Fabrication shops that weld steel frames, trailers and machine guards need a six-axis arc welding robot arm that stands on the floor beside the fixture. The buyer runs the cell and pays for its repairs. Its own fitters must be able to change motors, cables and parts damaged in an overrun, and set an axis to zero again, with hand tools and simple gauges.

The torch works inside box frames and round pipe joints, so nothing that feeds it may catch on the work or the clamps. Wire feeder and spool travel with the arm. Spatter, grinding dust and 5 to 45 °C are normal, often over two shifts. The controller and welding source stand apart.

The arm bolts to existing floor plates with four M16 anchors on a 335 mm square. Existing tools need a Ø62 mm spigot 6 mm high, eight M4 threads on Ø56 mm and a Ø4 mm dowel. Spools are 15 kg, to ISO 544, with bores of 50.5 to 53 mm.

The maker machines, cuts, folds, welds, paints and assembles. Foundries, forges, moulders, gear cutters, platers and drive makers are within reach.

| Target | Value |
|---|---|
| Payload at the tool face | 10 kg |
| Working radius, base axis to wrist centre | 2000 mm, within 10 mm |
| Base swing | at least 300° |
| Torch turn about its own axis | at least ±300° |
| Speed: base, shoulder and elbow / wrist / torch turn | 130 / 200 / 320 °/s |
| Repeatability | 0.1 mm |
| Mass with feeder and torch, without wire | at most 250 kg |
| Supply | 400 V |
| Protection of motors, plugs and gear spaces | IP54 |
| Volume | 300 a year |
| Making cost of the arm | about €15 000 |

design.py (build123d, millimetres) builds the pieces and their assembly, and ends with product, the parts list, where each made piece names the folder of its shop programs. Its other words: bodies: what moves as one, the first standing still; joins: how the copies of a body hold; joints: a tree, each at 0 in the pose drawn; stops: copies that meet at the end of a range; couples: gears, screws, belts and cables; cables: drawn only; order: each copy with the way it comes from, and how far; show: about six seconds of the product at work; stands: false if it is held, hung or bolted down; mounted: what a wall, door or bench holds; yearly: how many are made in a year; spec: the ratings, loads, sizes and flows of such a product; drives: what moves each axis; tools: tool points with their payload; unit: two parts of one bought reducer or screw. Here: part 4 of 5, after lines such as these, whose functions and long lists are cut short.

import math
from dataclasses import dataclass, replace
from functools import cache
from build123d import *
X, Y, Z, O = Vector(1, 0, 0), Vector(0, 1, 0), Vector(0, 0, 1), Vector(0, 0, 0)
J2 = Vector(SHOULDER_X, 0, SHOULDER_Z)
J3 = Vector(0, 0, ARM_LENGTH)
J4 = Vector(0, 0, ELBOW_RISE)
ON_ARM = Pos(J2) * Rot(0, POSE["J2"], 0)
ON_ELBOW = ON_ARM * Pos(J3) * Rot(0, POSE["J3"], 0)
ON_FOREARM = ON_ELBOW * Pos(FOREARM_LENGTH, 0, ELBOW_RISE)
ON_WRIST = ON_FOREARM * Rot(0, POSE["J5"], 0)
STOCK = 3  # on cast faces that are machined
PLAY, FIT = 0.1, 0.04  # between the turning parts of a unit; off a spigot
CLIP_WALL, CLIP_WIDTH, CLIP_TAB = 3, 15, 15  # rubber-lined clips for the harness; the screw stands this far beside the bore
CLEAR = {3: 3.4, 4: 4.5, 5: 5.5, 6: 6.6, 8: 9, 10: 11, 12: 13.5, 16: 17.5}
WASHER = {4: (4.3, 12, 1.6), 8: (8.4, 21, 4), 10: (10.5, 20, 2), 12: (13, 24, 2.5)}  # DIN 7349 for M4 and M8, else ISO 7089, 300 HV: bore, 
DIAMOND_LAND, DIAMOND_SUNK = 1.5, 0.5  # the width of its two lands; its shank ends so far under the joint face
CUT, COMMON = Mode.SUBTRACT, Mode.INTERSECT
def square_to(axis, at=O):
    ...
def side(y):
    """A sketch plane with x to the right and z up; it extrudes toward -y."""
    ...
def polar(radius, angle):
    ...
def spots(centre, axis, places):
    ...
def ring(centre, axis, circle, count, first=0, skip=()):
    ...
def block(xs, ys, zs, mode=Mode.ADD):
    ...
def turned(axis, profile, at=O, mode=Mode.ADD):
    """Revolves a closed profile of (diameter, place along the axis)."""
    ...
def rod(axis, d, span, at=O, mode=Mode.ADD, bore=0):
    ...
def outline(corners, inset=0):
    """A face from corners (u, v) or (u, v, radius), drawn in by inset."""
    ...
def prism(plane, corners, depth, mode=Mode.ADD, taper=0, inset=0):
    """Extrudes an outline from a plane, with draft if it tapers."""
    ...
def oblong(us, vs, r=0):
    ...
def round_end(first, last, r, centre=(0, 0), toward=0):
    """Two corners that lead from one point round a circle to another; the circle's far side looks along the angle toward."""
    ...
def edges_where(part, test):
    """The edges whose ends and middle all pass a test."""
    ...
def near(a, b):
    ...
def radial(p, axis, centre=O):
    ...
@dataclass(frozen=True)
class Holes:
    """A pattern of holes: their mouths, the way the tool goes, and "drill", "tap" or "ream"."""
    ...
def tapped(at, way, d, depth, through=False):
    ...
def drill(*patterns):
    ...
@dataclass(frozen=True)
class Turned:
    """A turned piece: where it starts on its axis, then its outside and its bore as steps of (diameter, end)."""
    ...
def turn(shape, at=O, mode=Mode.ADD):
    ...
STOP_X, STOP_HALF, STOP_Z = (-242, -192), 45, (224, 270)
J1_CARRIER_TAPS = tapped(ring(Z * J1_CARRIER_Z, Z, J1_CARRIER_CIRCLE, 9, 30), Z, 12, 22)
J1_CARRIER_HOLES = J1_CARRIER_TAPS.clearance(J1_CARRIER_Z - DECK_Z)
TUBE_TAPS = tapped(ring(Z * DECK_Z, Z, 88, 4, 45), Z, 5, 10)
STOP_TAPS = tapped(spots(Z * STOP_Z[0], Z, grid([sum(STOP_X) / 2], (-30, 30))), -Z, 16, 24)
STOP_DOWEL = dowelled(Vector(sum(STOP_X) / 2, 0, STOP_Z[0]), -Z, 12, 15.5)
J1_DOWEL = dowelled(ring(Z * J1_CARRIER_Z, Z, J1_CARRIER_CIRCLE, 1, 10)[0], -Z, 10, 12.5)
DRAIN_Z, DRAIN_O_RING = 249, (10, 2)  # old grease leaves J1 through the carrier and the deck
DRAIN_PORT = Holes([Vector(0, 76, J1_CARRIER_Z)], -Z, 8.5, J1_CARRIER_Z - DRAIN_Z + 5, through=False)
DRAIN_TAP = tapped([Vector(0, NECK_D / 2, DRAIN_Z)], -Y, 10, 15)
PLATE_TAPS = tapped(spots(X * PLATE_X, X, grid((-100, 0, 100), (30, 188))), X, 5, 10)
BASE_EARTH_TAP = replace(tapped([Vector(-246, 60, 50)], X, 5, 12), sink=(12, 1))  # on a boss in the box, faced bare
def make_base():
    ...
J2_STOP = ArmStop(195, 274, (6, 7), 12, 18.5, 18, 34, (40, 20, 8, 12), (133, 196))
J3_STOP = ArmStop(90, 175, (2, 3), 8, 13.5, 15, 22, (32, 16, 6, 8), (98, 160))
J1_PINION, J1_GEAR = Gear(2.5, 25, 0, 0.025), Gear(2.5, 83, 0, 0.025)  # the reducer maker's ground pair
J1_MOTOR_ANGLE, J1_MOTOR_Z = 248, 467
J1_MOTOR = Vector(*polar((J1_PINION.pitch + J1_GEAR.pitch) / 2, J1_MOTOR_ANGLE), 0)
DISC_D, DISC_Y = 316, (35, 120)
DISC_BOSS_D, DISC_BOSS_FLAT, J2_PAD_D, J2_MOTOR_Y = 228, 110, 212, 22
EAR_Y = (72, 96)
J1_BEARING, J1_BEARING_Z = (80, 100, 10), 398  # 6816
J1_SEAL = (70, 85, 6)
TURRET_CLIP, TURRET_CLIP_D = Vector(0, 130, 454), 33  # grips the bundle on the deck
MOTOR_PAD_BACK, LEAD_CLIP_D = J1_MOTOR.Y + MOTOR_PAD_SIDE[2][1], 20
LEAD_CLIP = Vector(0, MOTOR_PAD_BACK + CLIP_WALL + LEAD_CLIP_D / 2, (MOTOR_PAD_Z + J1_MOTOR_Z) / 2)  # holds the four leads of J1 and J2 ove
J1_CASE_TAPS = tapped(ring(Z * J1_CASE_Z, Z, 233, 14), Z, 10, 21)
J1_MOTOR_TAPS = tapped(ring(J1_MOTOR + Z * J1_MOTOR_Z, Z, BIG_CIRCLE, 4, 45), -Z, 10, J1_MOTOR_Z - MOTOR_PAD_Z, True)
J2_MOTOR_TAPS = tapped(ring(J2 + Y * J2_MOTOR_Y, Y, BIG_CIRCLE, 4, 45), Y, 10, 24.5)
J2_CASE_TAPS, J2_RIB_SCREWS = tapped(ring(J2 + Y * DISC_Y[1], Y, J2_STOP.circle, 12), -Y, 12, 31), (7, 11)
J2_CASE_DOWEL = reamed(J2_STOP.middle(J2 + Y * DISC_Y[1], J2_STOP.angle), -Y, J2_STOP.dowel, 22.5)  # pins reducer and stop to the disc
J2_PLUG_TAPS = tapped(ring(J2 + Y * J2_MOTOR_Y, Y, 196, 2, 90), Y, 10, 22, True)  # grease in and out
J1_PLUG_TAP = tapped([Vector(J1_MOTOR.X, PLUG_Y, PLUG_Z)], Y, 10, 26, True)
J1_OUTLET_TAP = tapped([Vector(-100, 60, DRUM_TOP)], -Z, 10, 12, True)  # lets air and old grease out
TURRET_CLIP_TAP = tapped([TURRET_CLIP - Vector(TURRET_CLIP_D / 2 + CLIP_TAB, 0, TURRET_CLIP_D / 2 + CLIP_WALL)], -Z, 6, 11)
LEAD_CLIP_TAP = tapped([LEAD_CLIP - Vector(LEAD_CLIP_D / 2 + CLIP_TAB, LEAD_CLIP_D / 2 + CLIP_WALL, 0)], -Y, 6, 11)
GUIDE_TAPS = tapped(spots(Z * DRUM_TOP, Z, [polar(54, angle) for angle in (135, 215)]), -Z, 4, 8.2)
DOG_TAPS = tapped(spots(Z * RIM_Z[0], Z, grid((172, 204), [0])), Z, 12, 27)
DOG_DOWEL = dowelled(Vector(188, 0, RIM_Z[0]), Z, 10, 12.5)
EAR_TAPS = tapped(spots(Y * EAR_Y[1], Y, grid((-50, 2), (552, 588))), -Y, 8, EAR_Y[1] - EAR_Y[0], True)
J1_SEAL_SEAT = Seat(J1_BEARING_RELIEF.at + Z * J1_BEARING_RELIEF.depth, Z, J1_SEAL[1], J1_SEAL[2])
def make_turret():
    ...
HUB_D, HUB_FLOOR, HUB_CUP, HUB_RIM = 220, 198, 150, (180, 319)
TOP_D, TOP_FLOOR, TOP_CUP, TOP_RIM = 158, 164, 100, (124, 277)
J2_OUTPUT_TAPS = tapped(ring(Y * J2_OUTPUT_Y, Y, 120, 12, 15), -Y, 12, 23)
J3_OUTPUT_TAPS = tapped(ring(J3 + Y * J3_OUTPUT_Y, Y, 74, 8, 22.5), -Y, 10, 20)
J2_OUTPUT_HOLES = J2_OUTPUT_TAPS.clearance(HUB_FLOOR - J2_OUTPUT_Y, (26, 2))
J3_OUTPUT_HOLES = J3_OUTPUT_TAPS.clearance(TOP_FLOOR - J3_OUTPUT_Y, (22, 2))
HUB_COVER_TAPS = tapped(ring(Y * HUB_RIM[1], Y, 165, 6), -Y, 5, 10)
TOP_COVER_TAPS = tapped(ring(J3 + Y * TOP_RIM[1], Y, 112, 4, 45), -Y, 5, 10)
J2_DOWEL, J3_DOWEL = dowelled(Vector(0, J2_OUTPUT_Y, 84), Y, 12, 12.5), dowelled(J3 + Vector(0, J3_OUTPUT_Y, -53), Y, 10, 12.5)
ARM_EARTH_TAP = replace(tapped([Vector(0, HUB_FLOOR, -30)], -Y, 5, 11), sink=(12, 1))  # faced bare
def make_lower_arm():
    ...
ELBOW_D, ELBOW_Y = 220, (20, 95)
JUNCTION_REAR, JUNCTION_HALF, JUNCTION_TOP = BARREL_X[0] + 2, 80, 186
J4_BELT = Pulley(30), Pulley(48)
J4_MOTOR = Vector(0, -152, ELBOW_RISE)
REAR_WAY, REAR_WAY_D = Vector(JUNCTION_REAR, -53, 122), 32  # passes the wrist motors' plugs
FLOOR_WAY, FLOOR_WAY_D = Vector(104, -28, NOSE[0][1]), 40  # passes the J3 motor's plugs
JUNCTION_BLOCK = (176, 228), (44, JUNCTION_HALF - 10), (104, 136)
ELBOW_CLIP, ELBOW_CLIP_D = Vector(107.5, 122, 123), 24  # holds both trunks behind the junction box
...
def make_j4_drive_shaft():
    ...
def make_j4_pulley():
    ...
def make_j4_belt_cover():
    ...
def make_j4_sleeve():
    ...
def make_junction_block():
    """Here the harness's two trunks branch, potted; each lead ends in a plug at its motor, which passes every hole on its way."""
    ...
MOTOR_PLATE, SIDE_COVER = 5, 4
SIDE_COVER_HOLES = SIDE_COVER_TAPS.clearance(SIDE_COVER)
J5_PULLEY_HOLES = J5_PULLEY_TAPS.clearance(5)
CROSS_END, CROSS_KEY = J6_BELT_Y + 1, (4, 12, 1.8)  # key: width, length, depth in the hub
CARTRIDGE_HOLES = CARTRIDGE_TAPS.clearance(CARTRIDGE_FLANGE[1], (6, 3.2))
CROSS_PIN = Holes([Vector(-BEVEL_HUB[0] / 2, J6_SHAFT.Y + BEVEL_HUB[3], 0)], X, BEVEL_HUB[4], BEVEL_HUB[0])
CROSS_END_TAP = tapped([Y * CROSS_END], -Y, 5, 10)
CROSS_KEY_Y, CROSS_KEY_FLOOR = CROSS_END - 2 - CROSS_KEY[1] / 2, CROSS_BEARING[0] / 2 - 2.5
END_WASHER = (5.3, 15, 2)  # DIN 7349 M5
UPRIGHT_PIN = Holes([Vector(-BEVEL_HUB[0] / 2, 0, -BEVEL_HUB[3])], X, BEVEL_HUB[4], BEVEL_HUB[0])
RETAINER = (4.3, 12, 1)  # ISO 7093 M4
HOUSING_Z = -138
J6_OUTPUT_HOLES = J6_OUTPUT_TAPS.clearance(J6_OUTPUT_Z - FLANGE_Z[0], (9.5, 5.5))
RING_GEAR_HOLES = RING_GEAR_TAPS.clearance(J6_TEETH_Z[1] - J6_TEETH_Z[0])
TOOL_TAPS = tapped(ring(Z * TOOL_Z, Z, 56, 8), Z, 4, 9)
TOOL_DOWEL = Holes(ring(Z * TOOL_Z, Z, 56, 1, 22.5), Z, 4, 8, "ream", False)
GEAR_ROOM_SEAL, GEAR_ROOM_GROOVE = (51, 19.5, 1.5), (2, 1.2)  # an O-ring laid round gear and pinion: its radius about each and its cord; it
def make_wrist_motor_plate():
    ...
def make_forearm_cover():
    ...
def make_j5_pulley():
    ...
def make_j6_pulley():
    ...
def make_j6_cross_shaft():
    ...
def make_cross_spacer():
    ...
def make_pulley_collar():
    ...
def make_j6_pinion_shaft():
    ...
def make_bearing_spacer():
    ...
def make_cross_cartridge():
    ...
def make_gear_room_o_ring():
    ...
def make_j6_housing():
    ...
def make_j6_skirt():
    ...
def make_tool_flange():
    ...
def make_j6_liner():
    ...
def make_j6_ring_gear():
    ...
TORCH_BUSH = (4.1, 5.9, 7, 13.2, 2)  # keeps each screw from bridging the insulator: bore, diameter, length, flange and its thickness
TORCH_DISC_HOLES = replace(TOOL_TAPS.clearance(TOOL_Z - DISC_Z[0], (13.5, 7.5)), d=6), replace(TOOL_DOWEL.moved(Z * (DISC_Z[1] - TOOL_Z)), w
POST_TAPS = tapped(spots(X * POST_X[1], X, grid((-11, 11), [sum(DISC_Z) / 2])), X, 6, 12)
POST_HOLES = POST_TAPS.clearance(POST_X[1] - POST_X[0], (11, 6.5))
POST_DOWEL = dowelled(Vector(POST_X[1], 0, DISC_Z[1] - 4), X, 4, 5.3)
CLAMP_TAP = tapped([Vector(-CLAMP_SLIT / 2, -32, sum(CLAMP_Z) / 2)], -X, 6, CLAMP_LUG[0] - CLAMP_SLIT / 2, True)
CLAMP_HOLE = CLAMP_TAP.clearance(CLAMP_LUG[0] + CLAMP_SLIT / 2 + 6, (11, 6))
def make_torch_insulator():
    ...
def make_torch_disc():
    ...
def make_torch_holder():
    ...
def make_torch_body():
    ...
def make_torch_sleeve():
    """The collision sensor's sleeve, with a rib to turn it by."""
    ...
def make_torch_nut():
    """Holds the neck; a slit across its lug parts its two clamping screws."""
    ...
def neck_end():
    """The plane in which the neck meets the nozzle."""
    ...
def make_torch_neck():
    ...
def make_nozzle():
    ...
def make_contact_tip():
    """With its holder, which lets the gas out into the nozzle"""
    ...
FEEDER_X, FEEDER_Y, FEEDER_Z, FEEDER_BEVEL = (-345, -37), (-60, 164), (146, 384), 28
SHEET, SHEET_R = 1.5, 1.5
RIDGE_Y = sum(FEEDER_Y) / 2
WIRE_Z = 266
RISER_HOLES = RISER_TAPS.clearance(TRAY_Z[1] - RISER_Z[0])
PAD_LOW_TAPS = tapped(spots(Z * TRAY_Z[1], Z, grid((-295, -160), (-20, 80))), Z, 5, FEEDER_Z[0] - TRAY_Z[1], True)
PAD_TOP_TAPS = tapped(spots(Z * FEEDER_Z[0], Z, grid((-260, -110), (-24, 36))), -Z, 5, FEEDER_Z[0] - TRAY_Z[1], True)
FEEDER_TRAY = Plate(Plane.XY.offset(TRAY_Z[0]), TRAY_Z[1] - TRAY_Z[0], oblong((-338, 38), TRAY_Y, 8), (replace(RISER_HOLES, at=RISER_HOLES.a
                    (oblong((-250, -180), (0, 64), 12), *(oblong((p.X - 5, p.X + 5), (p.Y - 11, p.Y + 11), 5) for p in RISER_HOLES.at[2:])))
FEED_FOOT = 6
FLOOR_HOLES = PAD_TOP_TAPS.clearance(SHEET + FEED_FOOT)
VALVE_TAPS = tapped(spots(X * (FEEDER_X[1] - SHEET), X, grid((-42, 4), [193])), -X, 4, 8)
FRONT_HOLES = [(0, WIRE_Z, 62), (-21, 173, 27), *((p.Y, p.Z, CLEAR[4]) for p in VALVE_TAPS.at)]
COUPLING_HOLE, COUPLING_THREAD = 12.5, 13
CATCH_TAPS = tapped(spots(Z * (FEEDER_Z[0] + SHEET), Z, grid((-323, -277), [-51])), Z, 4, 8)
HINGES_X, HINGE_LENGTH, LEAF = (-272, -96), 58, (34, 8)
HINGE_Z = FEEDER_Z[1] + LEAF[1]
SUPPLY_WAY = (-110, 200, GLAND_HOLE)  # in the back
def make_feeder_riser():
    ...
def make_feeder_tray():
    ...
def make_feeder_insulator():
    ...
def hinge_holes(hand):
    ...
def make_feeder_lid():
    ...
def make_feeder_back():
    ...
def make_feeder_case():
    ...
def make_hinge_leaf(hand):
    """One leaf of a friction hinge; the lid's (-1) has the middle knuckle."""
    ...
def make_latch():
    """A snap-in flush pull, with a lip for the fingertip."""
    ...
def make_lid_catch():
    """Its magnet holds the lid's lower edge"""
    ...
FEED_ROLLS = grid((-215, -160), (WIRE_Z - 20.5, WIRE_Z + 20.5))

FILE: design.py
def make_feed_drive():
    """Four-roll wire drive with its geared motor, pressure arms, wire guides and torch socket"""
    floor = FEEDER_Z[0] + SHEET
    with BuildPart() as drive:
        prism(Plane.XY.offset(floor), oblong((-272, -98), (-34, 46), 6), FEED_FOOT)
        prism(side(24), oblong((-272, -98), (floor + 2, 330), 3), 12)
        rod(Y, 96, (24, 62), Vector(-187, 0, WIRE_Z - 20))
        turn(Turned(Y, 60, ((76, 150),), edge=3), Vector(-187, 0, WIRE_Z - 20))
        for at in spots(O, Y, FEED_ROLLS):
            rod(Y, 10, (-14, 12), at)
        for x in (-250, -125):
            block((x - 9, x + 9), (-9, 12), (WIRE_Z - 10, WIRE_Z + 10))
            block((x - 6, x + 6), (-6, 12), (312, 324))
            turn(Turned(Z, 320, ((8, 336), (22, 356)), edge=1), X * x)
        block((-256, -119), (0, 12), (310, 322))
        rod(X, 14, (FEEDER_X[0] + COUPLING_THREAD + 2, -240), Z * WIRE_Z)
        rod(X, 20, (-130, -100), Z * WIRE_Z)
        turn(Turned(X, -104, ((44, -76),), edge=1), Z * WIRE_Z)
        rod(X, 3, (-340, -70), Z * WIRE_Z, CUT)
        drill(FLOOR_HOLES)
    return drive.part


def make_feed_roll():
    with BuildPart() as roll:
        turned(Y, [(10, -8), (40, -8), (40, -0.8), (38.6, 0), (40, 0.8), (40, 6), (36, 6), (36, 12), (10, 12)])
    return roll.part


def make_gas_valve():
    face = FEEDER_X[1] - SHEET
    with BuildPart() as valve:
        prism(Plane.YZ.offset(face - 12), oblong((-48, 10), (186, 200), 4), 12)
        prism(Plane.YZ.offset(face - 36), oblong((-36, -6), (160, 222), 4), 28)
        rod(X, 12, (face - 10, face - 1), Vector(0, *FRONT_HOLES[1][:2]))
        drill(VALVE_TAPS)
    return valve.part


# ================================================================ wire spool
SPOOL = Vector(-362, 0, 716)
SPOOL_D, SPOOL_Y, SPOOL_DRUM, SPOOL_BORE = 320, (-26, 77), (174, 204), 50.5  # the least bore of an ISO 544 spool
DRIVE_PIN = Vector(polar(44.5, 143)[0], 0, polar(44.5, 143)[1])
GUARD_R, GUARD_Y, GUARD_ARC, GUARD_BAND = 195, (-30, EAR_Y[1] - 4), (-108, 147), 3
GUARD_BAND_Y = (GUARD_Y[0], EAR_Y[1] - 0.5)
# The conduit's inlet lies on the tangent of a half-full coil; its ceramic trumpet takes the wire's swing from full to empty and from flange to flange.
CONDUIT_ANGLE, CONDUIT_OFFSET, CONDUIT_Y = 100, 124, 24
CONDUIT_WAY = X.rotate(Axis.Y, -CONDUIT_ANGLE)
WIRE_COIL_D = SPOOL_DRUM[1] + 20
TRUMPET, TRUMPET_SHANK = (3, 17, 6), (7, 9)  # bore, diameter and radius of the mouth; diameter and length
GUARD_NOTCH = 132, 22  # in the band's end, for trumpet and wire: the angle at which it starts, its half width
BRACKET, AXLE_CIRCLE = 8, 56
# A bent steel arm, drawn with x along the conduit, leads the conduit's pull from its coupling to the bracket
CONDUIT_ARM, CONDUIT_ARM_HALF = 4, (38, 16)  # thickness and inside bend radius; half width at the axle and at the coupling
CONDUIT_ARM_Y = EAR_Y[1] + BRACKET + CONDUIT_ARM
CONDUIT_ARM_REACH, CONDUIT_ARM_LEG = 172, CONDUIT_ARM_Y - CONDUIT_Y + 15
AXLE_TAPS = tapped(ring(Y * GUARD_Y[1], Y, AXLE_CIRCLE, 4, CONDUIT_ANGLE), -Y, 6, 10, True)
GUARD_DISC = Plate(side(EAR_Y[1]), EAR_Y[1] - GUARD_Y[1], 2 * GUARD_R, (AXLE_TAPS.clearance(EAR_Y[1] - GUARD_Y[1]),))
SPOOL_BRACKET = Plate(side(EAR_Y[1] + BRACKET), BRACKET, [(-75, 534, 40), (16, 534, 8), (16, 606, 8), (-60, 606, 40), *round_end((-60, 606), (-75, 534), 46, (SPOOL.X, SPOOL.Z), 155)],
                      (EAR_TAPS.clearance(BRACKET), AXLE_TAPS.moved(SPOOL).clearance(EAR_Y[1] + BRACKET - GUARD_Y[1])))


def make_spool_bracket():
    with BuildPart() as bracket:
        plate(SPOOL_BRACKET)
    return bracket.part


def conduit_arm_side(end):
    """The arm's outline, out to this end."""
    (wide, narrow), knee = CONDUIT_ARM_HALF, CONDUIT_ARM_REACH - 20
    inner, outer = CONDUIT_OFFSET - narrow, CONDUIT_OFFSET + narrow
    return [(-wide, -wide, 20), (wide - 6, -wide, 20), (knee, inner, 12), (end, inner), (end, outer), (knee - 50, outer, 30), (-wide, wide - 6, 20)]


def make_conduit_arm():
    t, reach, wide = CONDUIT_ARM, CONDUIT_ARM_REACH, CONDUIT_ARM_HALF[0]
    with BuildPart() as arm:
        prism(side(CONDUIT_OFFSET + wide), [(-wide, 0), (reach, 0, 2 * t), (reach, CONDUIT_ARM_LEG), (reach - t, CONDUIT_ARM_LEG), (reach - t, t, t), (-wide, t)], CONDUIT_OFFSET + 2 * wide)
        prism(Plane.XY, conduit_arm_side(reach + 1), CONDUIT_ARM_LEG, COMMON)
        drill(Holes(ring(O, Z, AXLE_CIRCLE, 4), Z, CLEAR[6], t), Holes([Vector(reach, CONDUIT_OFFSET, CONDUIT_ARM_Y - CONDUIT_Y)], -X, COUPLING_HOLE, t))
    return arm.part


def make_guard_disc():
    with BuildPart() as disc:
        plate(GUARD_DISC)
    return disc.part


def make_guard_band():
    notch, half = GUARD_NOTCH
    with BuildPart() as band:
        for start, ys, mode in ((GUARD_ARC[0], GUARD_BAND_Y, Mode.ADD), (notch, (CONDUIT_Y - half, CONDUIT_Y + half), CUT)):
            revolve(Plane.XY.rotated((0, -start, 0)) * outline(oblong((GUARD_R, GUARD_R + GUARD_BAND), ys)), Axis(O, -Y), GUARD_ARC[1] - start, mode=mode)
    return band.part


def make_spool():
    (front, back), (inner, drum) = SPOOL_Y, SPOOL_DRUM
    with BuildPart() as spool:
        turned(Y, [(inner, front), (drum, front), (drum, front + 3), (SPOOL_D - 6, front + 3), (SPOOL_D - 6, front), (SPOOL_D, front), (SPOOL_D, front + 6), (drum, front + 6),
                   (drum, back - 6), (SPOOL_D, back - 6), (SPOOL_D, back), (drum, back), (inner, back), (inner, back - 5), (drum - 8, back - 5), (drum - 8, front + 5), (inner, front + 5)])
        for k in range(20):
            prism(side(front + 3).rotated((0, 18 * k, 0)), oblong((drum / 2 - 1, SPOOL_D / 2 - 2), (-1, 1)), 3)
        for k in range(4):
            prism(side(back - 2).rotated((0, 90 * k + 3, 0)), oblong((28, drum / 2 - 3), (-3, 3)), back - front - 4)
        prism(side(back - 2).rotated((0, -143, 0)), oblong((28, 38), (-2, 2)), back - front - 4)
        rod(Y, SPOOL_BORE + 10, SPOOL_Y, bore=SPOOL_BORE)
        rod(Y, 17, SPOOL_Y, DRIVE_PIN, bore=10.4)
    return spool.part


def make_wire_coil():
    """What is left of the wire"""
    with BuildPart() as coil:
        rod(Y, WIRE_COIL_D, (SPOOL_Y[0] + 6, SPOOL_Y[1] - 6), bore=SPOOL_DRUM[1])
    return coil.part


def make_spool_axle():
    back = GUARD_Y[1]
    with BuildPart() as axle:
        turned(Y, [(0, -10), *nested(24, (-10, back - 10), (0, 10), -1), (72, back - 10), (72, back), (0, back)])
        drill(AXLE_TAPS)
    return axle.part


def make_spool_hub():
    front, back = SPOOL_Y
    with BuildPart() as hub:
        turned(Y, [(0, front - 8), (40, front - 8), (40, front + 0.2), (SPOOL_BORE - 5, front + 0.2), (SPOOL_BORE - 0.3, front + 6), (SPOOL_BORE - 0.3, back), (104, back), (104, GUARD_Y[1] - 10), *nested(24, (-11, GUARD_Y[1] - 10), (0, 10), 1)[::-1], (0, -11)])
        rod(Y, 10, (back - 18, back), DRIVE_PIN)
    return hub.part


def make_spool_cap():
    front = SPOOL_Y[0]
    with BuildPart() as cap:
        turned(Y, [(0, front - 12), (72, front - 12), (76, front - 10), (76, front), (40, front), (40, front - 9), (0, front - 9)])
    return cap.part


def make_coupling():
    """A collet in its socket grips the conduit; its other end takes a trumpet."""
    with BuildPart() as coupling:
        prism(Plane.XY, [polar(15 / math.sqrt(3), 60 * k) for k in range(6)], 3)
        turned(Z, [(0, -COUPLING_THREAD), (12, -COUPLING_THREAD), (12, 1), (13, 1), (13, 14), (0, 14)])
        d, length = TRUMPET_SHANK
        turned(Z, [(0, -COUPLING_THREAD), (d, -COUPLING_THREAD), (d, length - COUPLING_THREAD), (4, length - COUPLING_THREAD), (4, 2), (10, 2), (10, 14), (0, 14)], mode=CUT)
    return coupling.part


def make_wire_trumpet():
    (bore_d, d, mouth), (shank, length) = TRUMPET, TRUMPET_SHANK
    with BuildPart() as trumpet:
        turned(Z, [(bore_d, -mouth - 1), (d, -mouth - 1), (d, -4), (d - 6, 0), (shank + 0.08, 0), (shank + 0.08, length - 1), (shank - 1, length - 0.2), (bore_d, length - 0.2)])
        fillet(edges_where(trumpet, lambda p: near(p.Z, -mouth - 1) and near(radial(p, Z), bore_d / 2)), mouth)
    return trumpet.part


# ================================================================ places
def at(point, z=Z, x=None):
    return Location(Plane(point, x_dir=x, z_dir=z) if x is not None else square_to(z, point))


def mesh(gear, pinion, angle):
    """How far a pinion that stands at this angle from its gear is turned."""
    return (angle + 180 + (180 + angle * gear.teeth) / pinion.teeth) % 360


def belt_place(motor, centre, axis):
    return at(motor, axis, (centre - motor).normalized())


ON_BASE = Location()
J1_ROTOR = Pos(J1_MOTOR) * Rot(0, 0, mesh(J1_GEAR, J1_PINION, J1_MOTOR_ANGLE))
UPRIGHT_TURN = mesh(J6_GEAR, J6_PINION, 90)
UPRIGHT = ON_WRIST * Pos(J6_SHAFT) * Rot(0, 0, UPRIGHT_TURN)
CROSS = ON_WRIST * Rot(0, 90 - 180 / BEVEL_TEETH[0] + (UPRIGHT_TURN - 90) * BEVEL_TEETH[1] / BEVEL_TEETH[0], 0)
MOTORS = {  # each with the place of its housing and of its rotor
    "J1": (BIG_SERVO, at(J1_MOTOR + Z * J1_MOTOR_Z, Z, -X), J1_ROTOR * Pos(Z * J1_MOTOR_Z)),
    "J2": (BIG_SERVO, *[at(J2 + Y * J2_MOTOR_Y, -Y)] * 2),
    "J3": (ELBOW_SERVO, ON_ELBOW * at(Y * J3_MOTOR_Y, -Y, Z), ON_ELBOW * at(Y * J3_MOTOR_Y, -Y)),
    "J4": (ROLL_SERVO, *[ON_ELBOW * at(J4_MOTOR + X * J4_MOTOR_X, X, -Y)] * 2),
    "J5": (WRIST_SERVO, *[ON_FOREARM * at(J5_MOTOR + Y * LEDGE_Y, -Y, X)] * 2),  # sockets up, into one free corner of the hump
    "J6": (WRIST_SERVO, *[ON_FOREARM * at(J6_MOTOR + Y * LEDGE_Y, -Y, -X)] * 2),  # sockets down, into the other
}
MOTOR_PULLEYS = {"J4": J4_MOTOR_PULLEY, "J5": J5_MOTOR_PULLEY, "J6": J6_MOTOR_PULLEY}
ON_CONDUIT_ARM = at(SPOOL + Y * CONDUIT_ARM_Y, -Y, CONDUIT_WAY)
ON_STOP = {"J2": Pos(J2) * Rot(0, -J2_STOP.angle, 0), "J3": ON_ELBOW * Rot(0, -J3_STOP.angle, 0)}
COUPLING_AT = (ON_CONDUIT_ARM * Pos(CONDUIT_ARM_REACH, CONDUIT_OFFSET, CONDUIT_ARM_Y - CONDUIT_Y)).position
COUPLINGS = [(Location(Plane(COUPLING_AT, z_dir=CONDUIT_WAY)), CONDUIT_ARM), (ON_ELBOW * at(Vector(FEEDER_X[0], 0, WIRE_Z), -X), SHEET)]  # outer face, wall
DOWELS = {  # each with its frame, the holes that it stands in, and its length
    "Stop dowel": (ON_BASE, STOP_DOWEL[0], 30), "J1 dowel": (ON_BASE, J1_DOWEL[0], 24), "Dog dowel": (ON_BASE, DOG_DOWEL[0], 24), "J2 dowel": (ON_ARM, J2_DOWEL[0], 24), "J3 dowel": (ON_ARM, J3_DOWEL[0], 24),
    "J2 case dowel": (ON_BASE, J2_CASE_DOWEL, 60), "J3 case dowel": (ON_ELBOW, J3_CASE_DOWEL, 45), "Side cover dowel": (ON_FOREARM, SIDE_COVER_DOWELS, 12), "Post dowel": (ON_WRIST, POST_DOWEL[0], 10),
    "Cover diamond pin": (ON_ELBOW, BELT_COVER_DOWELS.only(1), 20),
}
# Beside a reducer's pilot, and beside the belt cover's round dowel, stands a diamond pin, pressed in with its relief toward the joint's axis, so that it only clocks
DIAMOND_PINS = {  # each with a point of that axis, whether its head stands out of the casting (the case dowels are pressed into the reducer's flange, and point into the casting), and its grams
    "J1 dowel": (O, True, 11), "J2 dowel": (O, True, 16), "J3 dowel": (J3, True, 11), "J2 case dowel": (J2, False, 43), "J3 case dowel": (O, False, 15), "Cover diamond pin": (J4, True, 2.4),
}
HUMP_FLOOR = Pos(WRIST_CABLE_WAY.X, BLADE_Y[1] + STOCK, HUMP_Z[0]) * Rot(-HUMP_DRAFT, 0, 0) * at(Vector(0, WRIST_CABLE_WAY.Y - BLADE_Y[1] - STOCK, FOREARM_WALL), -Z, Y)
GLANDS = [(ON_ARM * at(p + Y * ARM_COVER, Y), ARM_COVER) for p in (Y * HUB_RIM[1], J3 + Y * TOP_RIM[1])] + [(ON_ELBOW * at(Vector(SUPPLY_WAY[0], FEEDER_Y[1], SUPPLY_WAY[1]), Y), SHEET)]  # outer face, wall
HINGE_TAPS = {hand: tapped([p - Z * SHEET for p in hinge_holes(hand)], -Z, 4, 2) for hand in (-1, 1)}
BOARD_TAPS = tapped([p + X * STANDOFF for p in STANDOFF_HOLES.at], -X, 3, STANDOFF)
CAP, BUTTON, SUNK, SET = "ISO4762", "ISO7380", "ISO10642", "ISO4026"

# Each screw: its standard, its length, the frame and the threads that it goes into, and how far above them its head bears.
# Cap screws are of class 12.9. All but the earth screws are set with medium thread locker, and the grease plugs with thread sealant.
# Those with their thread or their bare head in aluminium are tightened as class 8.8; the M12 and M10 in the lower arm have captive hardened washers.
# The tool screws get 2.5 N m (3 kN), on thick washers that spread it over their bushes; the cross shaft's screw gets 5 N m (5 kN), and the guide's, on plastic, 0.8 N m.
SCREWS = {
    "Stop screw": (CAP, 50, ON_BASE, STOP_TAPS, STOP_Z[1] - STOP_Z[0] - STOP_HOLES.sink[1]),
    "J1 carrier screw": (CAP, 40, ON_BASE, J1_CARRIER_TAPS, J1_CARRIER_HOLES.depth),
    "Tube screw": (CAP, 14, ON_BASE, TUBE_TAPS, TUBE_HOLES.depth),
    "J1 drain plug": (SET, 10, ON_BASE, DRAIN_TAP, -2),
    "Panel screw": (CAP, 14, ON_BASE, PLATE_TAPS, PANEL_HOLES.depth),
    "Socket screw": (CAP, 8, ON_BASE, SOCKET_TAPS, 4),
    "Battery screw": (CAP, 8, ON_BASE, BATTERY_TAPS, 3),
    "Board screw": (CAP, 6, ON_BASE, BOARD_TAPS, BOARD),
    "Plate earth screw": (CAP, 6, ON_BASE, EARTH_TAP, LUG[2]),
    "Base earth screw": (CAP, 10, ON_BASE, BASE_EARTH_TAP, LUG[2] - BASE_EARTH_TAP.sink[1]),
    "J1 case screw": (CAP, 40, ON_BASE, J1_CASE_TAPS, J1_FLANGE),
    "Centre gear screw": (CAP, 25, ON_BASE, J1_GEAR_TAPS, J1_GEAR_WEB),

    "Pinion screw": (CAP, 55, MOTORS["J1"][2], BIG_SERVO.end_tap, J1_MOTOR_Z - BIG_SERVO.shaft[1] - PINION.start + PINION_WASHER[2]),
    "Dog screw": (CAP, 50, ON_BASE, DOG_TAPS, DOG_HOLES.depth),
    "J1 motor screw": (CAP, 40, ON_BASE, J1_MOTOR_TAPS, BIG_SERVO.flange),
    "J1 grease plug": (SET, 10, ON_BASE, J1_PLUG_TAP, -1),
    "J1 outlet plug": (SET, 10, ON_BASE, J1_OUTLET_TAP, -1),
    "Turret clip screw": (CAP, 12, ON_BASE, TURRET_CLIP_TAP, CLIP_WALL),
    "Lead clip screw": (CAP, 12, ON_BASE, LEAD_CLIP_TAP, CLIP_WALL),
    "Guide screw": (BUTTON, 12, ON_BASE, GUIDE_TAPS, GUIDE_HOLES.depth),
    "J2 case screw": (CAP, 45, ON_BASE, J2_CASE_TAPS.but(*J2_STOP.screws), J2_FLANGE),
    "J2 stop screw": (CAP, 65, ON_BASE, J2_CASE_TAPS.only(*J2_STOP.screws), J2_FLANGE + J2_STOP.foot),
    "J2 gear screw": (CAP, 55, MOTORS["J2"][2], BIG_SERVO.end_tap, J2_REDUCER.draw_hole.depth - J2_REDUCER.draw_hole.sink[1]),
    "J2 motor screw": (CAP, 40, ON_BASE, J2_MOTOR_TAPS, BIG_SERVO.flange),
    "J2 grease plug": (SET, 10, ON_BASE, J2_PLUG_TAPS, -1),
    "Bracket screw": (CAP, 25, ON_BASE, EAR_TAPS, BRACKET),
    "Axle screw": (CAP, 25, Pos(SPOOL), AXLE_TAPS, CONDUIT_ARM_Y - GUARD_Y[1]),
    "J2 output screw": (CAP, 40, ON_ARM, J2_OUTPUT_TAPS, J2_OUTPUT_HOLES.depth - J2_OUTPUT_HOLES.sink[1] + WASHER[12][2]),
    "J3 output screw": (CAP, 35, ON_ARM, J3_OUTPUT_TAPS, J3_OUTPUT_HOLES.depth - J3_OUTPUT_HOLES.sink[1] + WASHER[10][2]),
    "Arm earth screw": (CAP, 10, ON_ARM, ARM_EARTH_TAP, LUG[2] - ARM_EARTH_TAP.sink[1]),
    "Shoulder cover screw": (BUTTON, 10, ON_ARM, HUB_COVER_TAPS, ARM_COVER),
    "Elbow cover screw": (BUTTON, 10, ON_ARM, TOP_COVER_TAPS, ARM_COVER),
    "J3 case screw": (CAP, 35, ON_ELBOW, J3_CASE_TAPS.but(*J3_STOP.screws), J3_FLANGE),
    "J3 stop screw": (CAP, 50, ON_ELBOW, J3_CASE_TAPS.only(*J3_STOP.screws), J3_FLANGE + J3_STOP.foot),
    "J3 gear screw": (CAP, 55, MOTORS["J3"][2], ELBOW_SERVO.end_tap, J3_REDUCER.draw_hole.depth - J3_REDUCER.draw_hole.sink[1]),
    "J3 plate screw": (CAP, 20, ON_ELBOW, J3_PLATE_TAPS, J3_PLATE),
    "J3 motor screw": (CAP, 18, ON_ELBOW, J3_MOTOR_TAPS, ELBOW_SERVO.flange),
    "J3 grease plug": (SET, 10, ON_ELBOW, J3_PLUG_TAPS[0], -1),
    "J3 outlet plug": (SET, 10, ON_ELBOW, J3_PLUG_TAPS[1], -1),
    "Elbow clip screw": (CAP, 12, ON_ELBOW, ELBOW_CLIP_TAP, CLIP_WALL),
    "Junction block screw": (CAP, 35, ON_ELBOW, JUNCTION_BLOCK_TAPS, JUNCTION_BLOCK[1][1] - JUNCTION_BLOCK[1][0]),
    "Junction cover screw": (BUTTON, 8, ON_ELBOW, JUNCTION_COVER_TAPS, JUNCTION_PLATE.thickness),
    "J4 fixed screw": (CAP, 25, ON_ELBOW, J4_FIXED_TAPS, J4_FIXED_HOLES.depth - J4_FIXED_HOLES.sink[1]),
    "J4 near set screw": (SET, 6, ON_ELBOW * Pos(J4), J4_SET_TAPS[0], -2 - FIT / 2),
    "J4 far set screw": (SET, 6, ON_ELBOW * Pos(J4), J4_SET_TAPS[1], -2 - FIT / 2),
    "J4 hub set screw": (SET, 4, ON_ELBOW * Pos(J4), J4_PULLEY_TAP, 4.3 - J4_PULLEY_TAP.depth),
    "J4 plate screw": (CAP, 14, ON_ELBOW, J4_PLATE_TAPS, J4_PLATE),
    "J4 motor screw": (CAP, 14, ON_ELBOW, J4_MOTOR_TAPS, ROLL_SERVO.flange),
    "Belt cover screw": (CAP, 22, ON_ELBOW, BELT_COVER_TAPS, BELT_COVER_HOLES.depth),
    "Riser screw": (CAP, 40, ON_ELBOW, RISER_TAPS.only(0, 1), RISER_HOLES.depth),
    "Slot screw": (CAP, 45, ON_ELBOW, RISER_TAPS.only(2, 3), RISER_HOLES.depth + WASHER[8][2]),  # on thick washers that bridge the tray's slots
    "Pad screw": (CAP, 20, ON_ELBOW, PAD_LOW_TAPS, FEEDER_TRAY.thickness),
    "Feeder screw": (CAP, 18, ON_ELBOW, PAD_TOP_TAPS, FLOOR_HOLES.depth),
    "Valve screw": (BUTTON, 8, ON_ELBOW, VALVE_TAPS, SHEET),
    "Catch screw": (BUTTON, 8, ON_ELBOW, CATCH_TAPS, SHEET),
    "Back hinge screw": (SUNK, 12, ON_ELBOW, HINGE_TAPS[1], SHEET + LEAF[1]),
    "Lid hinge screw": (SUNK, 12, ON_ELBOW, HINGE_TAPS[-1], SHEET + LEAF[1]),
    "J4 output screw": (CAP, 35, ON_FOREARM, J4_OUTPUT_TAPS, J4_FLANGE),
    "J5 fixed screw": (CAP, 25, ON_FOREARM, J5_FIXED_TAPS, J5_FLANGE),
    "Motor plate screw": (CAP, 14, ON_FOREARM, LEDGE_TAPS, MOTOR_PLATE),
    "J5 motor screw": (BUTTON, 12, MOTORS["J5"][1], WRIST_SERVO_TAPS, MOTOR_PLATE),
    "J6 motor screw": (BUTTON, 12, MOTORS["J6"][1], WRIST_SERVO_TAPS, MOTOR_PLATE),
    "Side cover screw": (CAP, 14, ON_FOREARM, SIDE_COVER_TAPS, SIDE_COVER_HOLES.depth),
    "J5 pulley screw": (CAP, 10, ON_FOREARM, J5_PULLEY_TAPS, J5_PULLEY_HOLES.depth),
    "Cross shaft screw": (BUTTON, 10, CROSS, CROSS_END_TAP, 0.5 + END_WASHER[2]),
    "Cartridge screw": (CAP, 10, ON_WRIST, CARTRIDGE_TAPS, CARTRIDGE_HOLES.depth - CARTRIDGE_HOLES.sink[1]),
    "J5 output screw": (CAP, 22, ON_WRIST, J5_OUTPUT_TAPS, J5_OUTPUT_HOLES.depth - J5_OUTPUT_HOLES.sink[1]),
    "Retainer screw": (CAP, 6, ON_WRIST, RETAINER_TAPS, RETAINER[2]),
    "Wrist grease plug": (SET, 6, ON_WRIST, WRIST_PLUG_TAPS[0], -1),
    "Wrist outlet plug": (SET, 6, ON_WRIST, WRIST_PLUG_TAPS[1], -1),
    "J6 housing screw": (CAP, 45, ON_WRIST, J6_HOUSING_TAPS, HEAD_Z[0] - HOUSING_Z),
    "J6 case screw": (CAP, 22, ON_WRIST, J6_CASE_TAPS, J6_CASE_Z[1] - J6_CASE_Z[0]),
    "J6 output screw": (CAP, 14, ON_WRIST, J6_OUTPUT_TAPS, J6_OUTPUT_HOLES.depth - J6_OUTPUT_HOLES.sink[1]),
    "Ring gear screw": (CAP, 12, ON_WRIST, RING_GEAR_TAPS, RING_GEAR_HOLES.depth),
    "Tool screw": (CAP, 20, ON_WRIST, TOOL_TAPS, TORCH_DISC_HOLES[0].depth - TORCH_DISC_HOLES[0].sink[1] + TORCH_BUSH[4] + WASHER[4][2]),
    "Post screw": (CAP, 22, ON_WRIST, POST_TAPS, POST_HOLES.depth - POST_HOLES.sink[1]),
    "Clamp screw": (CAP, 22, ON_WRIST, CLAMP_TAP, CLAMP_HOLE.depth - CLAMP_HOLE.sink[1]),
    **{f"{j} pulley set screw": (SET, 4, MOTORS[j][2], p.tap, 4.3 - p.tap.depth) for j, p in MOTOR_PULLEYS.items()},
}


@cache
def make_screw(standard, d, length):
    return {CAP: make_cap_screw, BUTTON: make_button_screw, SUNK: make_countersunk_screw, SET: make_set_screw}[standard](d, length)


def screws(name):
    standard, length, frame, taps, grip = SCREWS[name]
    return [frame * at(p - taps.way * grip, -taps.way) * make_screw(standard, taps.d, length) for p in taps.at]


def washers(name):
    _, _, frame, taps, grip = SCREWS[name]
    washer = make_ring(*WASHER[taps.d])
    return [frame * at(p - taps.way * grip, taps.way) * washer for p in taps.at]


def diamond_head(name):
    _, holes, length = DOWELS[name]
    return (length - math.floor(holes.depth) if DIAMOND_PINS[name][1] else math.floor(holes.depth)) + DIAMOND_SUNK


def diamond_pin(name):
    (frame, holes, length), (centre, stands_out, _) = DOWELS[name], DIAMOND_PINS[name]
    foot, outward = holes.at[0] + holes.way * math.floor(holes.depth), holes.way.cross(holes.at[0] - centre).cross(holes.way)
    tip, way = (foot - holes.way * length, holes.way) if stands_out else (foot, -holes.way)
    return frame * at(tip, way, outward) * make_diamond_pin(holes.d, length, diamond_head(name))


def dowels(name):
    frame, holes, length = DOWELS[name]
    pin = make_ring(0, holes.d, length, holes.d / 10)
    return [frame * at(p + holes.way * math.floor(holes.depth), -holes.way) * pin for p in holes.at]


def buffers(joint, stop):
    buffer = make_buffer(*stop.buffer)
    return [ON_STOP[joint] * at(Vector(*stop.buffer_at, hand * stop.post / 2), Z * hand) * buffer for hand in (-1, 1)]


def motor(joint, make):
    servo, housing, rotor = MOTORS[joint]
    return (rotor if make is make_rotor else housing) * motor_part(make, servo)


@cache
def motor_part(make, servo):
    return make(servo)


if __name__ == "__main__":
    socket, gland, clinch_nut, standoff, dowel = make_socket(), make_gland(), make_clinch_nut(), make_ring(3, 4.2, STANDOFF), make_ring(0, 5, 20, 0.5)
    cross_inner, cross_outer, upright_inner, upright_outer = (make(size) for size in (CROSS_BEARING, UPRIGHT_BEARING) for make in (make_inner_ring, make_outer_ring))
    retainer, roll, back_leaf, lid_leaf, motor_seal = make_ring(*RETAINER), make_feed_roll(), make_hinge_leaf(1), make_hinge_leaf(-1), make_o_ring(*BIG_SERVO.seal)
    gland_nut, torch_bush = make_thin_nut(GLAND_D, 75, GLAND_NUT), make_flanged_bush(*TORCH_BUSH)
    coupling, coupling_nut, lug = make_coupling(), make_thin_nut(12, 15, 4), make_ring(*LUG)
    seal_lift = lambda size: 0.3 * size[1]
    assembly = Compound(children=[
        ON_BASE * make_base(),  # Base
        ON_BASE * make_j1_stop(),  # J1 stop
        ON_BASE * make_j1_carrier(),  # J1 reducer carrier
        Pos(Z * TUBE_O_RING_Z) * make_o_ring(*TUBE_O_RING),  # Tube O-ring
        Pos(DRAIN_PORT.at[0] + Z * seal_lift(DRAIN_O_RING)) * make_o_ring(*DRAIN_O_RING),  # Drain O-ring
        ON_BASE * make_j1_cable_tube(),  # J1 cable tube
        ON_BASE * make_connector_gasket(),  # Connector gasket
        ON_BASE * make_connector_plate(),  # Connector plate
        Pos(SOCKETS[0]) * socket,  # Welding socket
        Pos(SOCKETS[1]) * socket,  # Power socket
        Pos(SOCKETS[2]) * socket,  # Encoder socket
        *[at(p, X) * standoff for p in STANDOFF_HOLES.at],  # Standoff
        Location(ON_BOARD) * make_battery_board(),  # Battery board
        Pos(BATTERY_AT) * make_battery_pack(),  # Battery pack
        *[face * lug for face in (at(EARTH_TAP.at[0], X), at(BASE_EARTH_TAP.at[0] + X * BASE_EARTH_TAP.sink[1], -X), ON_ARM * at(ARM_EARTH_TAP.at[0] - Y * ARM_EARTH_TAP.sink[1], Y))],  # Earth lug

        ON_BASE * make_turret(),  # Turret
        ON_BASE * make_j1_dust_ring(),  # J1 dust ring
        ON_BASE * make_j1_dog(),  # J1 dog
        ON_BASE * make_j1_case(),  # J1 reducer case
        Pos(Z * J1_O_RING_Z) * make_o_ring(*J1_O_RING),  # J1 O-ring
        Pos(TURRET_CLIP) * Rot(0, 0, 180) * make_clip(TURRET_CLIP_D),  # Turret clip
        at(LEAD_CLIP, Y, -X) * make_clip(LEAD_CLIP_D),  # Lead clip
        ON_BASE * make_j1_cable_guide(),  # J1 cable guide
        ON_BASE * make_j1_input(),  # J1 reducer input
        ON_BASE * make_j1_centre_gear(),  # J1 centre gear
        Pos(Z * J1_BEARING_Z) * make_inner_ring(J1_BEARING, True),  # J1 bearing inner
        Pos(Z * J1_BEARING_Z) * make_outer_ring(J1_BEARING, True),  # J1 bearing outer
        at(J1_SEAL_SEAT.at + Z * J1_SEAL[2], -Z) * make_lip_seal(J1_SEAL),  # J1 lip seal
        J1_ROTOR * make_j1_pinion(),  # J1 pinion
        J1_ROTOR * Pos(Z * (PINION.start - PINION_WASHER[2])) * make_ring(*PINION_WASHER),  # Pinion washer
        *[MOTORS[j][1] * Pos(Z * seal_lift(BIG_SERVO.seal)) * motor_seal for j in ("J1", "J2")],  # Motor O-ring
        *[motor(j, make_stator) for j in ("J1", "J2")],  # Main motor stator
        *[motor(j, make_rotor) for j in ("J1", "J2")],  # Main motor rotor
        *[motor(j, make_brake) for j in ("J1", "J2")],  # Main motor brake
        *[motor(j, make_encoder) for j in ("J1", "J2")],  # Main motor encoder
        Pos(J2) * make_cycloid_case(J2_REDUCER),  # J2 reducer case
        Pos(J2) * make_cycloid_input(J2_REDUCER),  # J2 reducer input
        at(J2 + Y * (DISC_Y[1] + seal_lift(J2_O_RING)), Y) * make_o_ring(*J2_O_RING),  # J2 O-ring
        ON_STOP["J2"] * make_j2_stop(),  # J2 stop
        *buffers("J2", J2_STOP),  # J2 buffer

        ON_BASE * make_spool_bracket(),  # Spool bracket
        Pos(SPOOL) * make_guard_disc(),  # Guard disc
        Pos(SPOOL) * make_guard_band(),  # Guard band
        ON_CONDUIT_ARM * make_conduit_arm(),  # Conduit arm
        *[face * coupling for face, _ in COUPLINGS],  # Conduit coupling
        *[face * Pos(Z * -(wall + 4)) * coupling_nut for face, wall in COUPLINGS],  # Coupling nut
        COUPLINGS[0][0] * Pos(Z * -COUPLING_THREAD) * make_wire_trumpet(),  # Wire trumpet
        Pos(SPOOL) * make_spool_axle(),  # Spool axle
        Pos(SPOOL) * make_spool_hub(),  # Spool hub
        Pos(SPOOL) * make_spool(),  # Spool
        Pos(SPOOL) * make_wire_coil(),  # Welding wire
        Pos(SPOOL) * make_spool_cap(),  # Spool cap

        ON_ARM * make_lower_arm(),  # Lower arm
        ON_ARM * make_cycloid_output(J2_REDUCER),  # J2 reducer output
        ON_ARM * Pos(J3) * make_cycloid_output(J3_REDUCER),  # J3 reducer output
        ON_ARM * make_shoulder_cover(),  # Shoulder cover
        ON_ARM * Pos(J3) * make_elbow_cover(),  # Elbow cover
        *[face * gland for face, _ in GLANDS],  # Harness gland
        *[face * Pos(Z * -(wall + GLAND_NUT)) * gland_nut for face, wall in GLANDS],  # Gland nut

        ON_ELBOW * make_elbow(),  # Elbow
        ON_ELBOW * make_cycloid_case(J3_REDUCER),  # J3 reducer case
        ON_ELBOW * make_cycloid_input(J3_REDUCER),  # J3 reducer input
        ON_ELBOW * at(Y * (ELBOW_Y[1] + seal_lift(J3_O_RING)), Y) * make_o_ring(*J3_O_RING),  # J3 O-ring
        ON_STOP["J3"] * make_j3_stop(),  # J3 stop
        *buffers("J3", J3_STOP),  # J3 buffer
        ON_ELBOW * make_j3_motor_plate(),  # J3 motor plate
        ON_ELBOW * at(Y * (ELBOW_Y[0] + J3_PLATE_RECESS.depth / 2), Y) * make_o_ring(*J3_PLATE_O_RING),  # J3 plate O-ring
        ON_ELBOW * at(Y * (J3_MOTOR_Y + J3_MOTOR_SEAT.depth - J3_MOTOR_O_RING[1] / 2), Y) * make_o_ring(*J3_MOTOR_O_RING),  # J3 motor O-ring
        motor("J3", make_stator),  # J3 motor stator
        motor("J3", make_rotor),  # J3 motor rotor
        motor("J3", make_brake),  # J3 motor brake
        motor("J3", make_encoder),  # J3 motor encoder
        ON_ELBOW * make_junction_block(),  # Junction block
        ON_ELBOW * make_junction_cover(),  # Junction cover
        ON_ELBOW * at(Vector(J4_LEAD_WAY[0], -JUNCTION_HALF - 1, J4_LEAD_WAY[1]), -Y) * make_grommet(J4_LEAD_WAY[2], JUNCTION_PLATE.thickness, J4_LEADS),  # Lead grommet

        ON_ELBOW * at(REAR_WAY, X) * make_push_in_grommet(REAR_WAY_D, 10, WRIST_LEADS),  # Junction grommet
        ON_ELBOW * at(FLOOR_WAY, Z) * make_push_in_grommet(FLOOR_WAY_D, 10, J3_LEADS),  # Floor grommet
        ON_ELBOW * Pos(ELBOW_CLIP) * Rot(0, 90, 0) * Rot(0, 0, 180) * make_clip(ELBOW_CLIP_D),  # Elbow clip
        ON_ELBOW * Pos(J4) * make_j4_fixed(),  # J4 reducer ring
        ON_ELBOW * Pos(J4) * make_j4_input(),  # J4 reducer input
        ON_ELBOW * Pos(J4) * make_j4_drive_shaft(),  # J4 drive shaft
        ON_ELBOW * Pos(J4 + Vector(J4_KEY_X, 0, J4_KEY_FLOOR)) * make_key(*J4_KEY[:2]),  # J4 shaft key
        ON_ELBOW * Pos(J4) * make_j4_pulley(),  # J4 pulley
        ON_ELBOW * at(J4 + X * J4_SHAFT.start, X) * make_inner_ring(J4_BEARING, True),  # J4 bearing inner
        ON_ELBOW * at(J4 + X * J4_SHAFT.start, X) * make_outer_ring(J4_BEARING, True),  # J4 bearing outer
        ON_ELBOW * make_j4_motor_plate(),  # J4 motor plate
        motor("J4", make_stator),  # J4 motor stator
        motor("J4", make_rotor),  # J4 motor rotor
        motor("J4", make_brake),  # J4 motor brake
        motor("J4", make_encoder),  # J4 motor encoder
        MOTORS["J4"][2] * make_motor_pulley(J4_MOTOR_PULLEY),  # J4 motor pulley
        ON_ELBOW * belt_place(J4_MOTOR + X * J4_BELT_X, J4 + X * J4_BELT_X, X) * make_belt(J4_BELT, (J4_MOTOR - J4).length),  # J4 belt
        ON_ELBOW * make_j4_belt_cover(),  # J4 belt cover
        ON_ELBOW * at(BELT_COVER_DOWELS.at[0] - X * 12, X) * dowel,  # Cover dowel
        diamond_pin("Cover diamond pin"),  # Cover diamond pin

        ON_ELBOW * make_feeder_riser(),  # Feeder riser
        ON_ELBOW * make_feeder_tray(),  # Feeder tray
        ON_ELBOW * make_feeder_insulator(),  # Feeder insulator
        ON_ELBOW * make_feeder_case(),  # Feeder case
        ON_ELBOW * make_feeder_back(),  # Feeder back
        ON_ELBOW * make_feeder_lid(),  # Feeder lid
        *[ON_ELBOW * Pos(x, RIDGE_Y, HINGE_Z) * back_leaf for x in HINGES_X],  # Back hinge leaf
        *[ON_ELBOW * Pos(x, RIDGE_Y, HINGE_Z) * lid_leaf for x in HINGES_X],  # Lid hinge leaf
        *[ON_ELBOW * at(p, -Z) * clinch_nut for hand in (1, -1) for p in HINGE_TAPS[hand].at],  # Clinch nut
        ON_ELBOW * make_latch(),  # Lid pull
        ON_ELBOW * make_lid_catch(),  # Lid catch
        ON_ELBOW * make_feed_drive(),  # Feed drive
        *[ON_ELBOW * Pos(p) * roll for p in spots(O, Y, FEED_ROLLS)],  # Feed roll
        ON_ELBOW * make_gas_valve(),  # Gas valve

        ON_FOREARM * make_forearm(),  # Forearm
        ON_ELBOW * Pos(J4) * make_j4_output(),  # J4 reducer output
        ON_FOREARM * make_j4_sleeve(),  # J4 sleeve
        ON_FOREARM * HUMP_FLOOR * make_grommet(WRIST_CABLE_D, FOREARM_WALL, WRIST_LEADS),  # Hump grommet
        ON_FOREARM * make_wrist_motor_plate(),  # Wrist motor plate
        *[motor(j, make_stator) for j in ("J5", "J6")],  # Wrist motor stator
        *[motor(j, make_rotor) for j in ("J5", "J6")],  # Wrist motor rotor
        *[motor(j, make_brake) for j in ("J5", "J6")],  # Wrist motor brake
        *[motor(j, make_encoder) for j in ("J5", "J6")],  # Wrist motor encoder
        MOTORS["J5"][2] * make_motor_pulley(J5_MOTOR_PULLEY),  # J5 motor pulley
        MOTORS["J6"][2] * make_motor_pulley(J6_MOTOR_PULLEY),  # J6 motor pulley
        ON_FOREARM * belt_place(J5_MOTOR + Y * J5_BELT_Y, Y * J5_BELT_Y, Y) * make_belt(J5_BELT, J5_MOTOR.length),  # J5 belt
        ON_FOREARM * belt_place(J6_MOTOR + Y * J6_BELT_Y, Y * J6_BELT_Y, Y) * make_belt(J6_BELT, J6_MOTOR.length),  # J6 belt
        ON_FOREARM * make_j5_fixed(),  # J5 reducer ring
        ON_FOREARM * make_j5_input(),  # J5 reducer input
        ON_FOREARM * make_j5_pulley(),  # J5 pulley
        ON_WRIST * make_cross_cartridge(),  # Cross cartridge
        *[ON_FOREARM * at(Y * y, Y) * cross_outer for y in CROSS_BEARING_Y],  # Cross bearing outer
        *[ON_FOREARM * at(Y * y, Y) * cross_inner for y in CROSS_BEARING_Y],  # Cross bearing inner
        CROSS * make_j6_cross_shaft(),  # J6 cross shaft
        CROSS * make_cross_spacer(),  # Cross spacer
        CROSS * at(Vector(0, CROSS_KEY_Y, CROSS_KEY_FLOOR), Z, Y) * make_key(*CROSS_KEY[:2]),  # Cross shaft key
        CROSS * make_pulley_collar(),  # Pulley collar
        CROSS * make_j6_pulley(),  # J6 pulley
        CROSS * at(Y * (CROSS_END + 0.5), Y) * make_ring(*END_WASHER),  # Cross shaft washer
        CROSS * at(J6_SHAFT, Y) * make_bevel_gear(*BEVEL_TEETH, BEVEL_HUB),  # Bevel pinion
        CROSS * at(CROSS_PIN.at[0] - X * 4, X) * make_spring_pin(CROSS_PIN.d, 16),  # Pinion pin
        ON_FOREARM * make_forearm_cover(),  # Forearm cover

        ON_WRIST * make_wrist_body(),  # Wrist body
        ON_WRIST * make_j5_output(),  # J5 reducer output
        UPRIGHT * make_j6_pinion_shaft(),  # J6 pinion shaft
        *[UPRIGHT * Pos(Z * z) * upright_inner for z in UPRIGHT_BEARING_Z],  # Upright bearing inner
        *[UPRIGHT * Pos(Z * z) * upright_outer for z in UPRIGHT_BEARING_Z],  # Upright bearing outer
        UPRIGHT * make_bearing_spacer(),  # Bearing spacer
        UPRIGHT * at(O, -Z) * make_bevel_gear(*BEVEL_TEETH[::-1], BEVEL_HUB),  # Bevel gear
        UPRIGHT * at(UPRIGHT_PIN.at[0] - X * 4, X) * make_spring_pin(UPRIGHT_PIN.d, 16),  # Gear pin
        *[ON_WRIST * at(p, -Z) * retainer for p in RETAINER_TAPS.at],  # Retainer washer
        ON_WRIST * at(NECK_SEAL_SEAT.at + Z * J6_NECK_SEAL[2], -Z) * make_lip_seal(J6_NECK_SEAL),  # J6 upper seal
        ON_WRIST * make_j6_housing(),  # J6 housing
        ON_WRIST * Pos(Z * (HEAD_Z[0] - 0.3 * GEAR_ROOM_SEAL[2])) * make_gear_room_o_ring(),  # Gear room O-ring
        ON_WRIST * make_j6_skirt(),  # J6 skirt
        ON_WRIST * make_j6_fixed(),  # J6 reducer ring
        ON_WRIST * make_j6_output(),  # J6 reducer output
        ON_WRIST * make_j6_input(),  # J6 reducer input
        ON_WRIST * Pos(Z * (J6_CASE_Z[1] - seal_lift(J6_O_RING))) * make_o_ring(*J6_O_RING),  # J6 O-ring
        ON_WRIST * make_j6_ring_gear(),  # J6 ring gear
        ON_WRIST * make_tool_flange(),  # Tool flange
        ON_WRIST * make_j6_liner(),  # J6 liner

        ON_WRIST * Pos(TOOL_DOWEL.at[0] - Z * 12.5) * make_ring(0, 4, 20, 0.4),  # Tool dowel
        ON_WRIST * make_torch_insulator(),  # Torch insulator
        ON_WRIST * make_torch_disc(),  # Torch disc
        *[ON_WRIST * Pos(p + Z * TORCH_DISC_HOLES[0].sink[1]) * torch_bush for p in TORCH_DISC_HOLES[0].at],  # Insulating bush
        ON_WRIST * make_torch_holder(),  # Torch holder
        ON_WRIST * make_torch_body(),  # Torch body
        ON_WRIST * make_torch_sleeve(),  # Torch sleeve
        ON_WRIST * make_torch_nut(),  # Torch nut
        ON_WRIST * make_torch_neck(),  # Torch neck
        ON_WRIST * neck_end().location * make_contact_tip(),  # Contact tip
        ON_WRIST * neck_end().location * make_nozzle(),  # Gas nozzle

        *dowels("Stop dowel"),  # Stop dowel
        diamond_pin("J1 dowel"),  # J1 dowel
        *dowels("Dog dowel"),  # Dog dowel
        diamond_pin("J2 dowel"),  # J2 dowel
        diamond_pin("J3 dowel"),  # J3 dowel
        diamond_pin("J2 case dowel"),  # J2 case dowel
        diamond_pin("J3 case dowel"),  # J3 case dowel
        *dowels("Side cover dowel"),  # Side cover dowel
        *dowels("Post dowel"),  # Post dowel
        *washers("J2 output screw"),  # J2 washer
        *washers("J3 output screw"),  # J3 washer
        *washers("Tool screw"),  # Tool washer
        *washers("Slot screw"),  # Slot washer
        *screws("Stop screw"),  # Stop screw
        *screws("J1 carrier screw"),  # J1 carrier screw
        *screws("Tube screw"),  # Tube screw
        *screws("J1 drain plug"),  # J1 drain plug
        *screws("Panel screw"),  # Panel screw
        *screws("Socket screw"),  # Socket screw
        *screws("Battery screw"),  # Battery screw
        *screws("Board screw"),  # Board screw
        *screws("Plate earth screw"),  # Plate earth screw
        *screws("Base earth screw"),  # Base earth screw
        *screws("J1 case screw"),  # J1 case screw
        *screws("Centre gear screw"),  # Centre gear screw
        *screws("Pinion screw"),  # Pinion screw
        *screws("Dog screw"),  # Dog screw
        *screws("J1 motor screw"),  # J1 motor screw
        *screws("J1 grease plug"),  # J1 grease plug
        *screws("J1 outlet plug"),  # J1 outlet plug
        *screws("Turret clip screw"),  # Turret clip screw
        *screws("Lead clip screw"),  # Lead clip screw
        *screws("Guide screw"),  # Guide screw
        *screws("J2 case screw"),  # J2 case screw
        *screws("J2 stop screw"),  # J2 stop screw
        *screws("J2 gear screw"),  # J2 gear screw
        *screws("J2 motor screw"),  # J2 motor screw
        *screws("J2 grease plug"),  # J2 grease plug
        *screws("Bracket screw"),  # Bracket screw
        *screws("Axle screw"),  # Axle screw
        *screws("J2 output screw"),  # J2 output screw
        *screws("J3 output screw"),  # J3 output screw
        *screws("Arm earth screw"),  # Arm earth screw
        *screws("Shoulder cover screw"),  # Shoulder cover screw
        *screws("Elbow cover screw"),  # Elbow cover screw
        *screws("J3 case screw"),  # J3 case screw
        *screws("J3 stop screw"),  # J3 stop screw
        *screws("J3 gear screw"),  # J3 gear screw
        *screws("J3 plate screw"),  # J3 plate screw
        *screws("J3 motor screw"),  # J3 motor screw
        *screws("J3 grease plug"),  # J3 grease plug
        *screws("J3 outlet plug"),  # J3 outlet plug
        *screws("Elbow clip screw"),  # Elbow clip screw
        *screws("Junction block screw"),  # Junction block screw
        *screws("Junction cover screw"),  # Junction cover screw
        *screws("J4 fixed screw"),  # J4 fixed screw
        *screws("J4 near set screw"),  # J4 near set screw
        *screws("J4 far set screw"),  # J4 far set screw
        *screws("J4 hub set screw"),  # J4 hub set screw
        *screws("J4 plate screw"),  # J4 plate screw
        *screws("J4 motor screw"),  # J4 motor screw
        *screws("Belt cover screw"),  # Belt cover screw
        *screws("Riser screw"),  # Riser screw
        *screws("Slot screw"),  # Slot screw
        *screws("Pad screw"),  # Pad screw
        *screws("Feeder screw"),  # Feeder screw
        *screws("Valve screw"),  # Valve screw
        *screws("Catch screw"),  # Catch screw
        *screws("Back hinge screw"),  # Back hinge screw
        *screws("Lid hinge screw"),  # Lid hinge screw
        *screws("J4 output screw"),  # J4 output screw
        *screws("J5 fixed screw"),  # J5 fixed screw
        *screws("Motor plate screw"),  # Motor plate screw
        *screws("J5 motor screw"),  # J5 motor screw
        *screws("J6 motor screw"),  # J6 motor screw
        *screws("Side cover screw"),  # Side cover screw
        *screws("J5 pulley screw"),  # J5 pulley screw
        *screws("Cross shaft screw"),  # Cross shaft screw
        *screws("Cartridge screw"),  # Cartridge screw
        *screws("J5 output screw"),  # J5 output screw
        *screws("Retainer screw"),  # Retainer screw
        *screws("J6 housing screw"),  # J6 housing screw
        *screws("J6 case screw"),  # J6 case screw
        *screws("J6 output screw"),  # J6 output screw
        *screws("Wrist grease plug"),  # Wrist grease plug
        *screws("Wrist outlet plug"),  # Wrist outlet plug
        *screws("Ring gear screw"),  # Ring gear screw
        *screws("Tool screw"),  # Tool screw
        *screws("Post screw"),  # Post screw
        *screws("Clamp screw"),  # Clamp screw
        *screws("J4 pulley set screw"),  # J4 pulley set screw
        *screws("J5 pulley set screw"),  # J5 pulley set screw
        *screws("J6 pulley set screw"),  # J6 pulley set screw
    ])


# ================================================================ product
ORANGE = "#ff6a08 paint"
IRON, CAST_ALUMINIUM, ALUMINIUM, MILD_STEEL, SHEET_STEEL = "ductile iron", "aluminium A356", "aluminium 6061-T6", "mild steel S235", "steel DC01"
GEAR_STEEL, SHAFT_STEEL, TEMPERED_STEEL, LAMINATE, NITRILE, ACETAL = "case-hardening steel 16MnCr5", "steel C45", "alloy steel 42CrMo4", "phenolic laminate", "rubber NBR", "acetal (POM)"
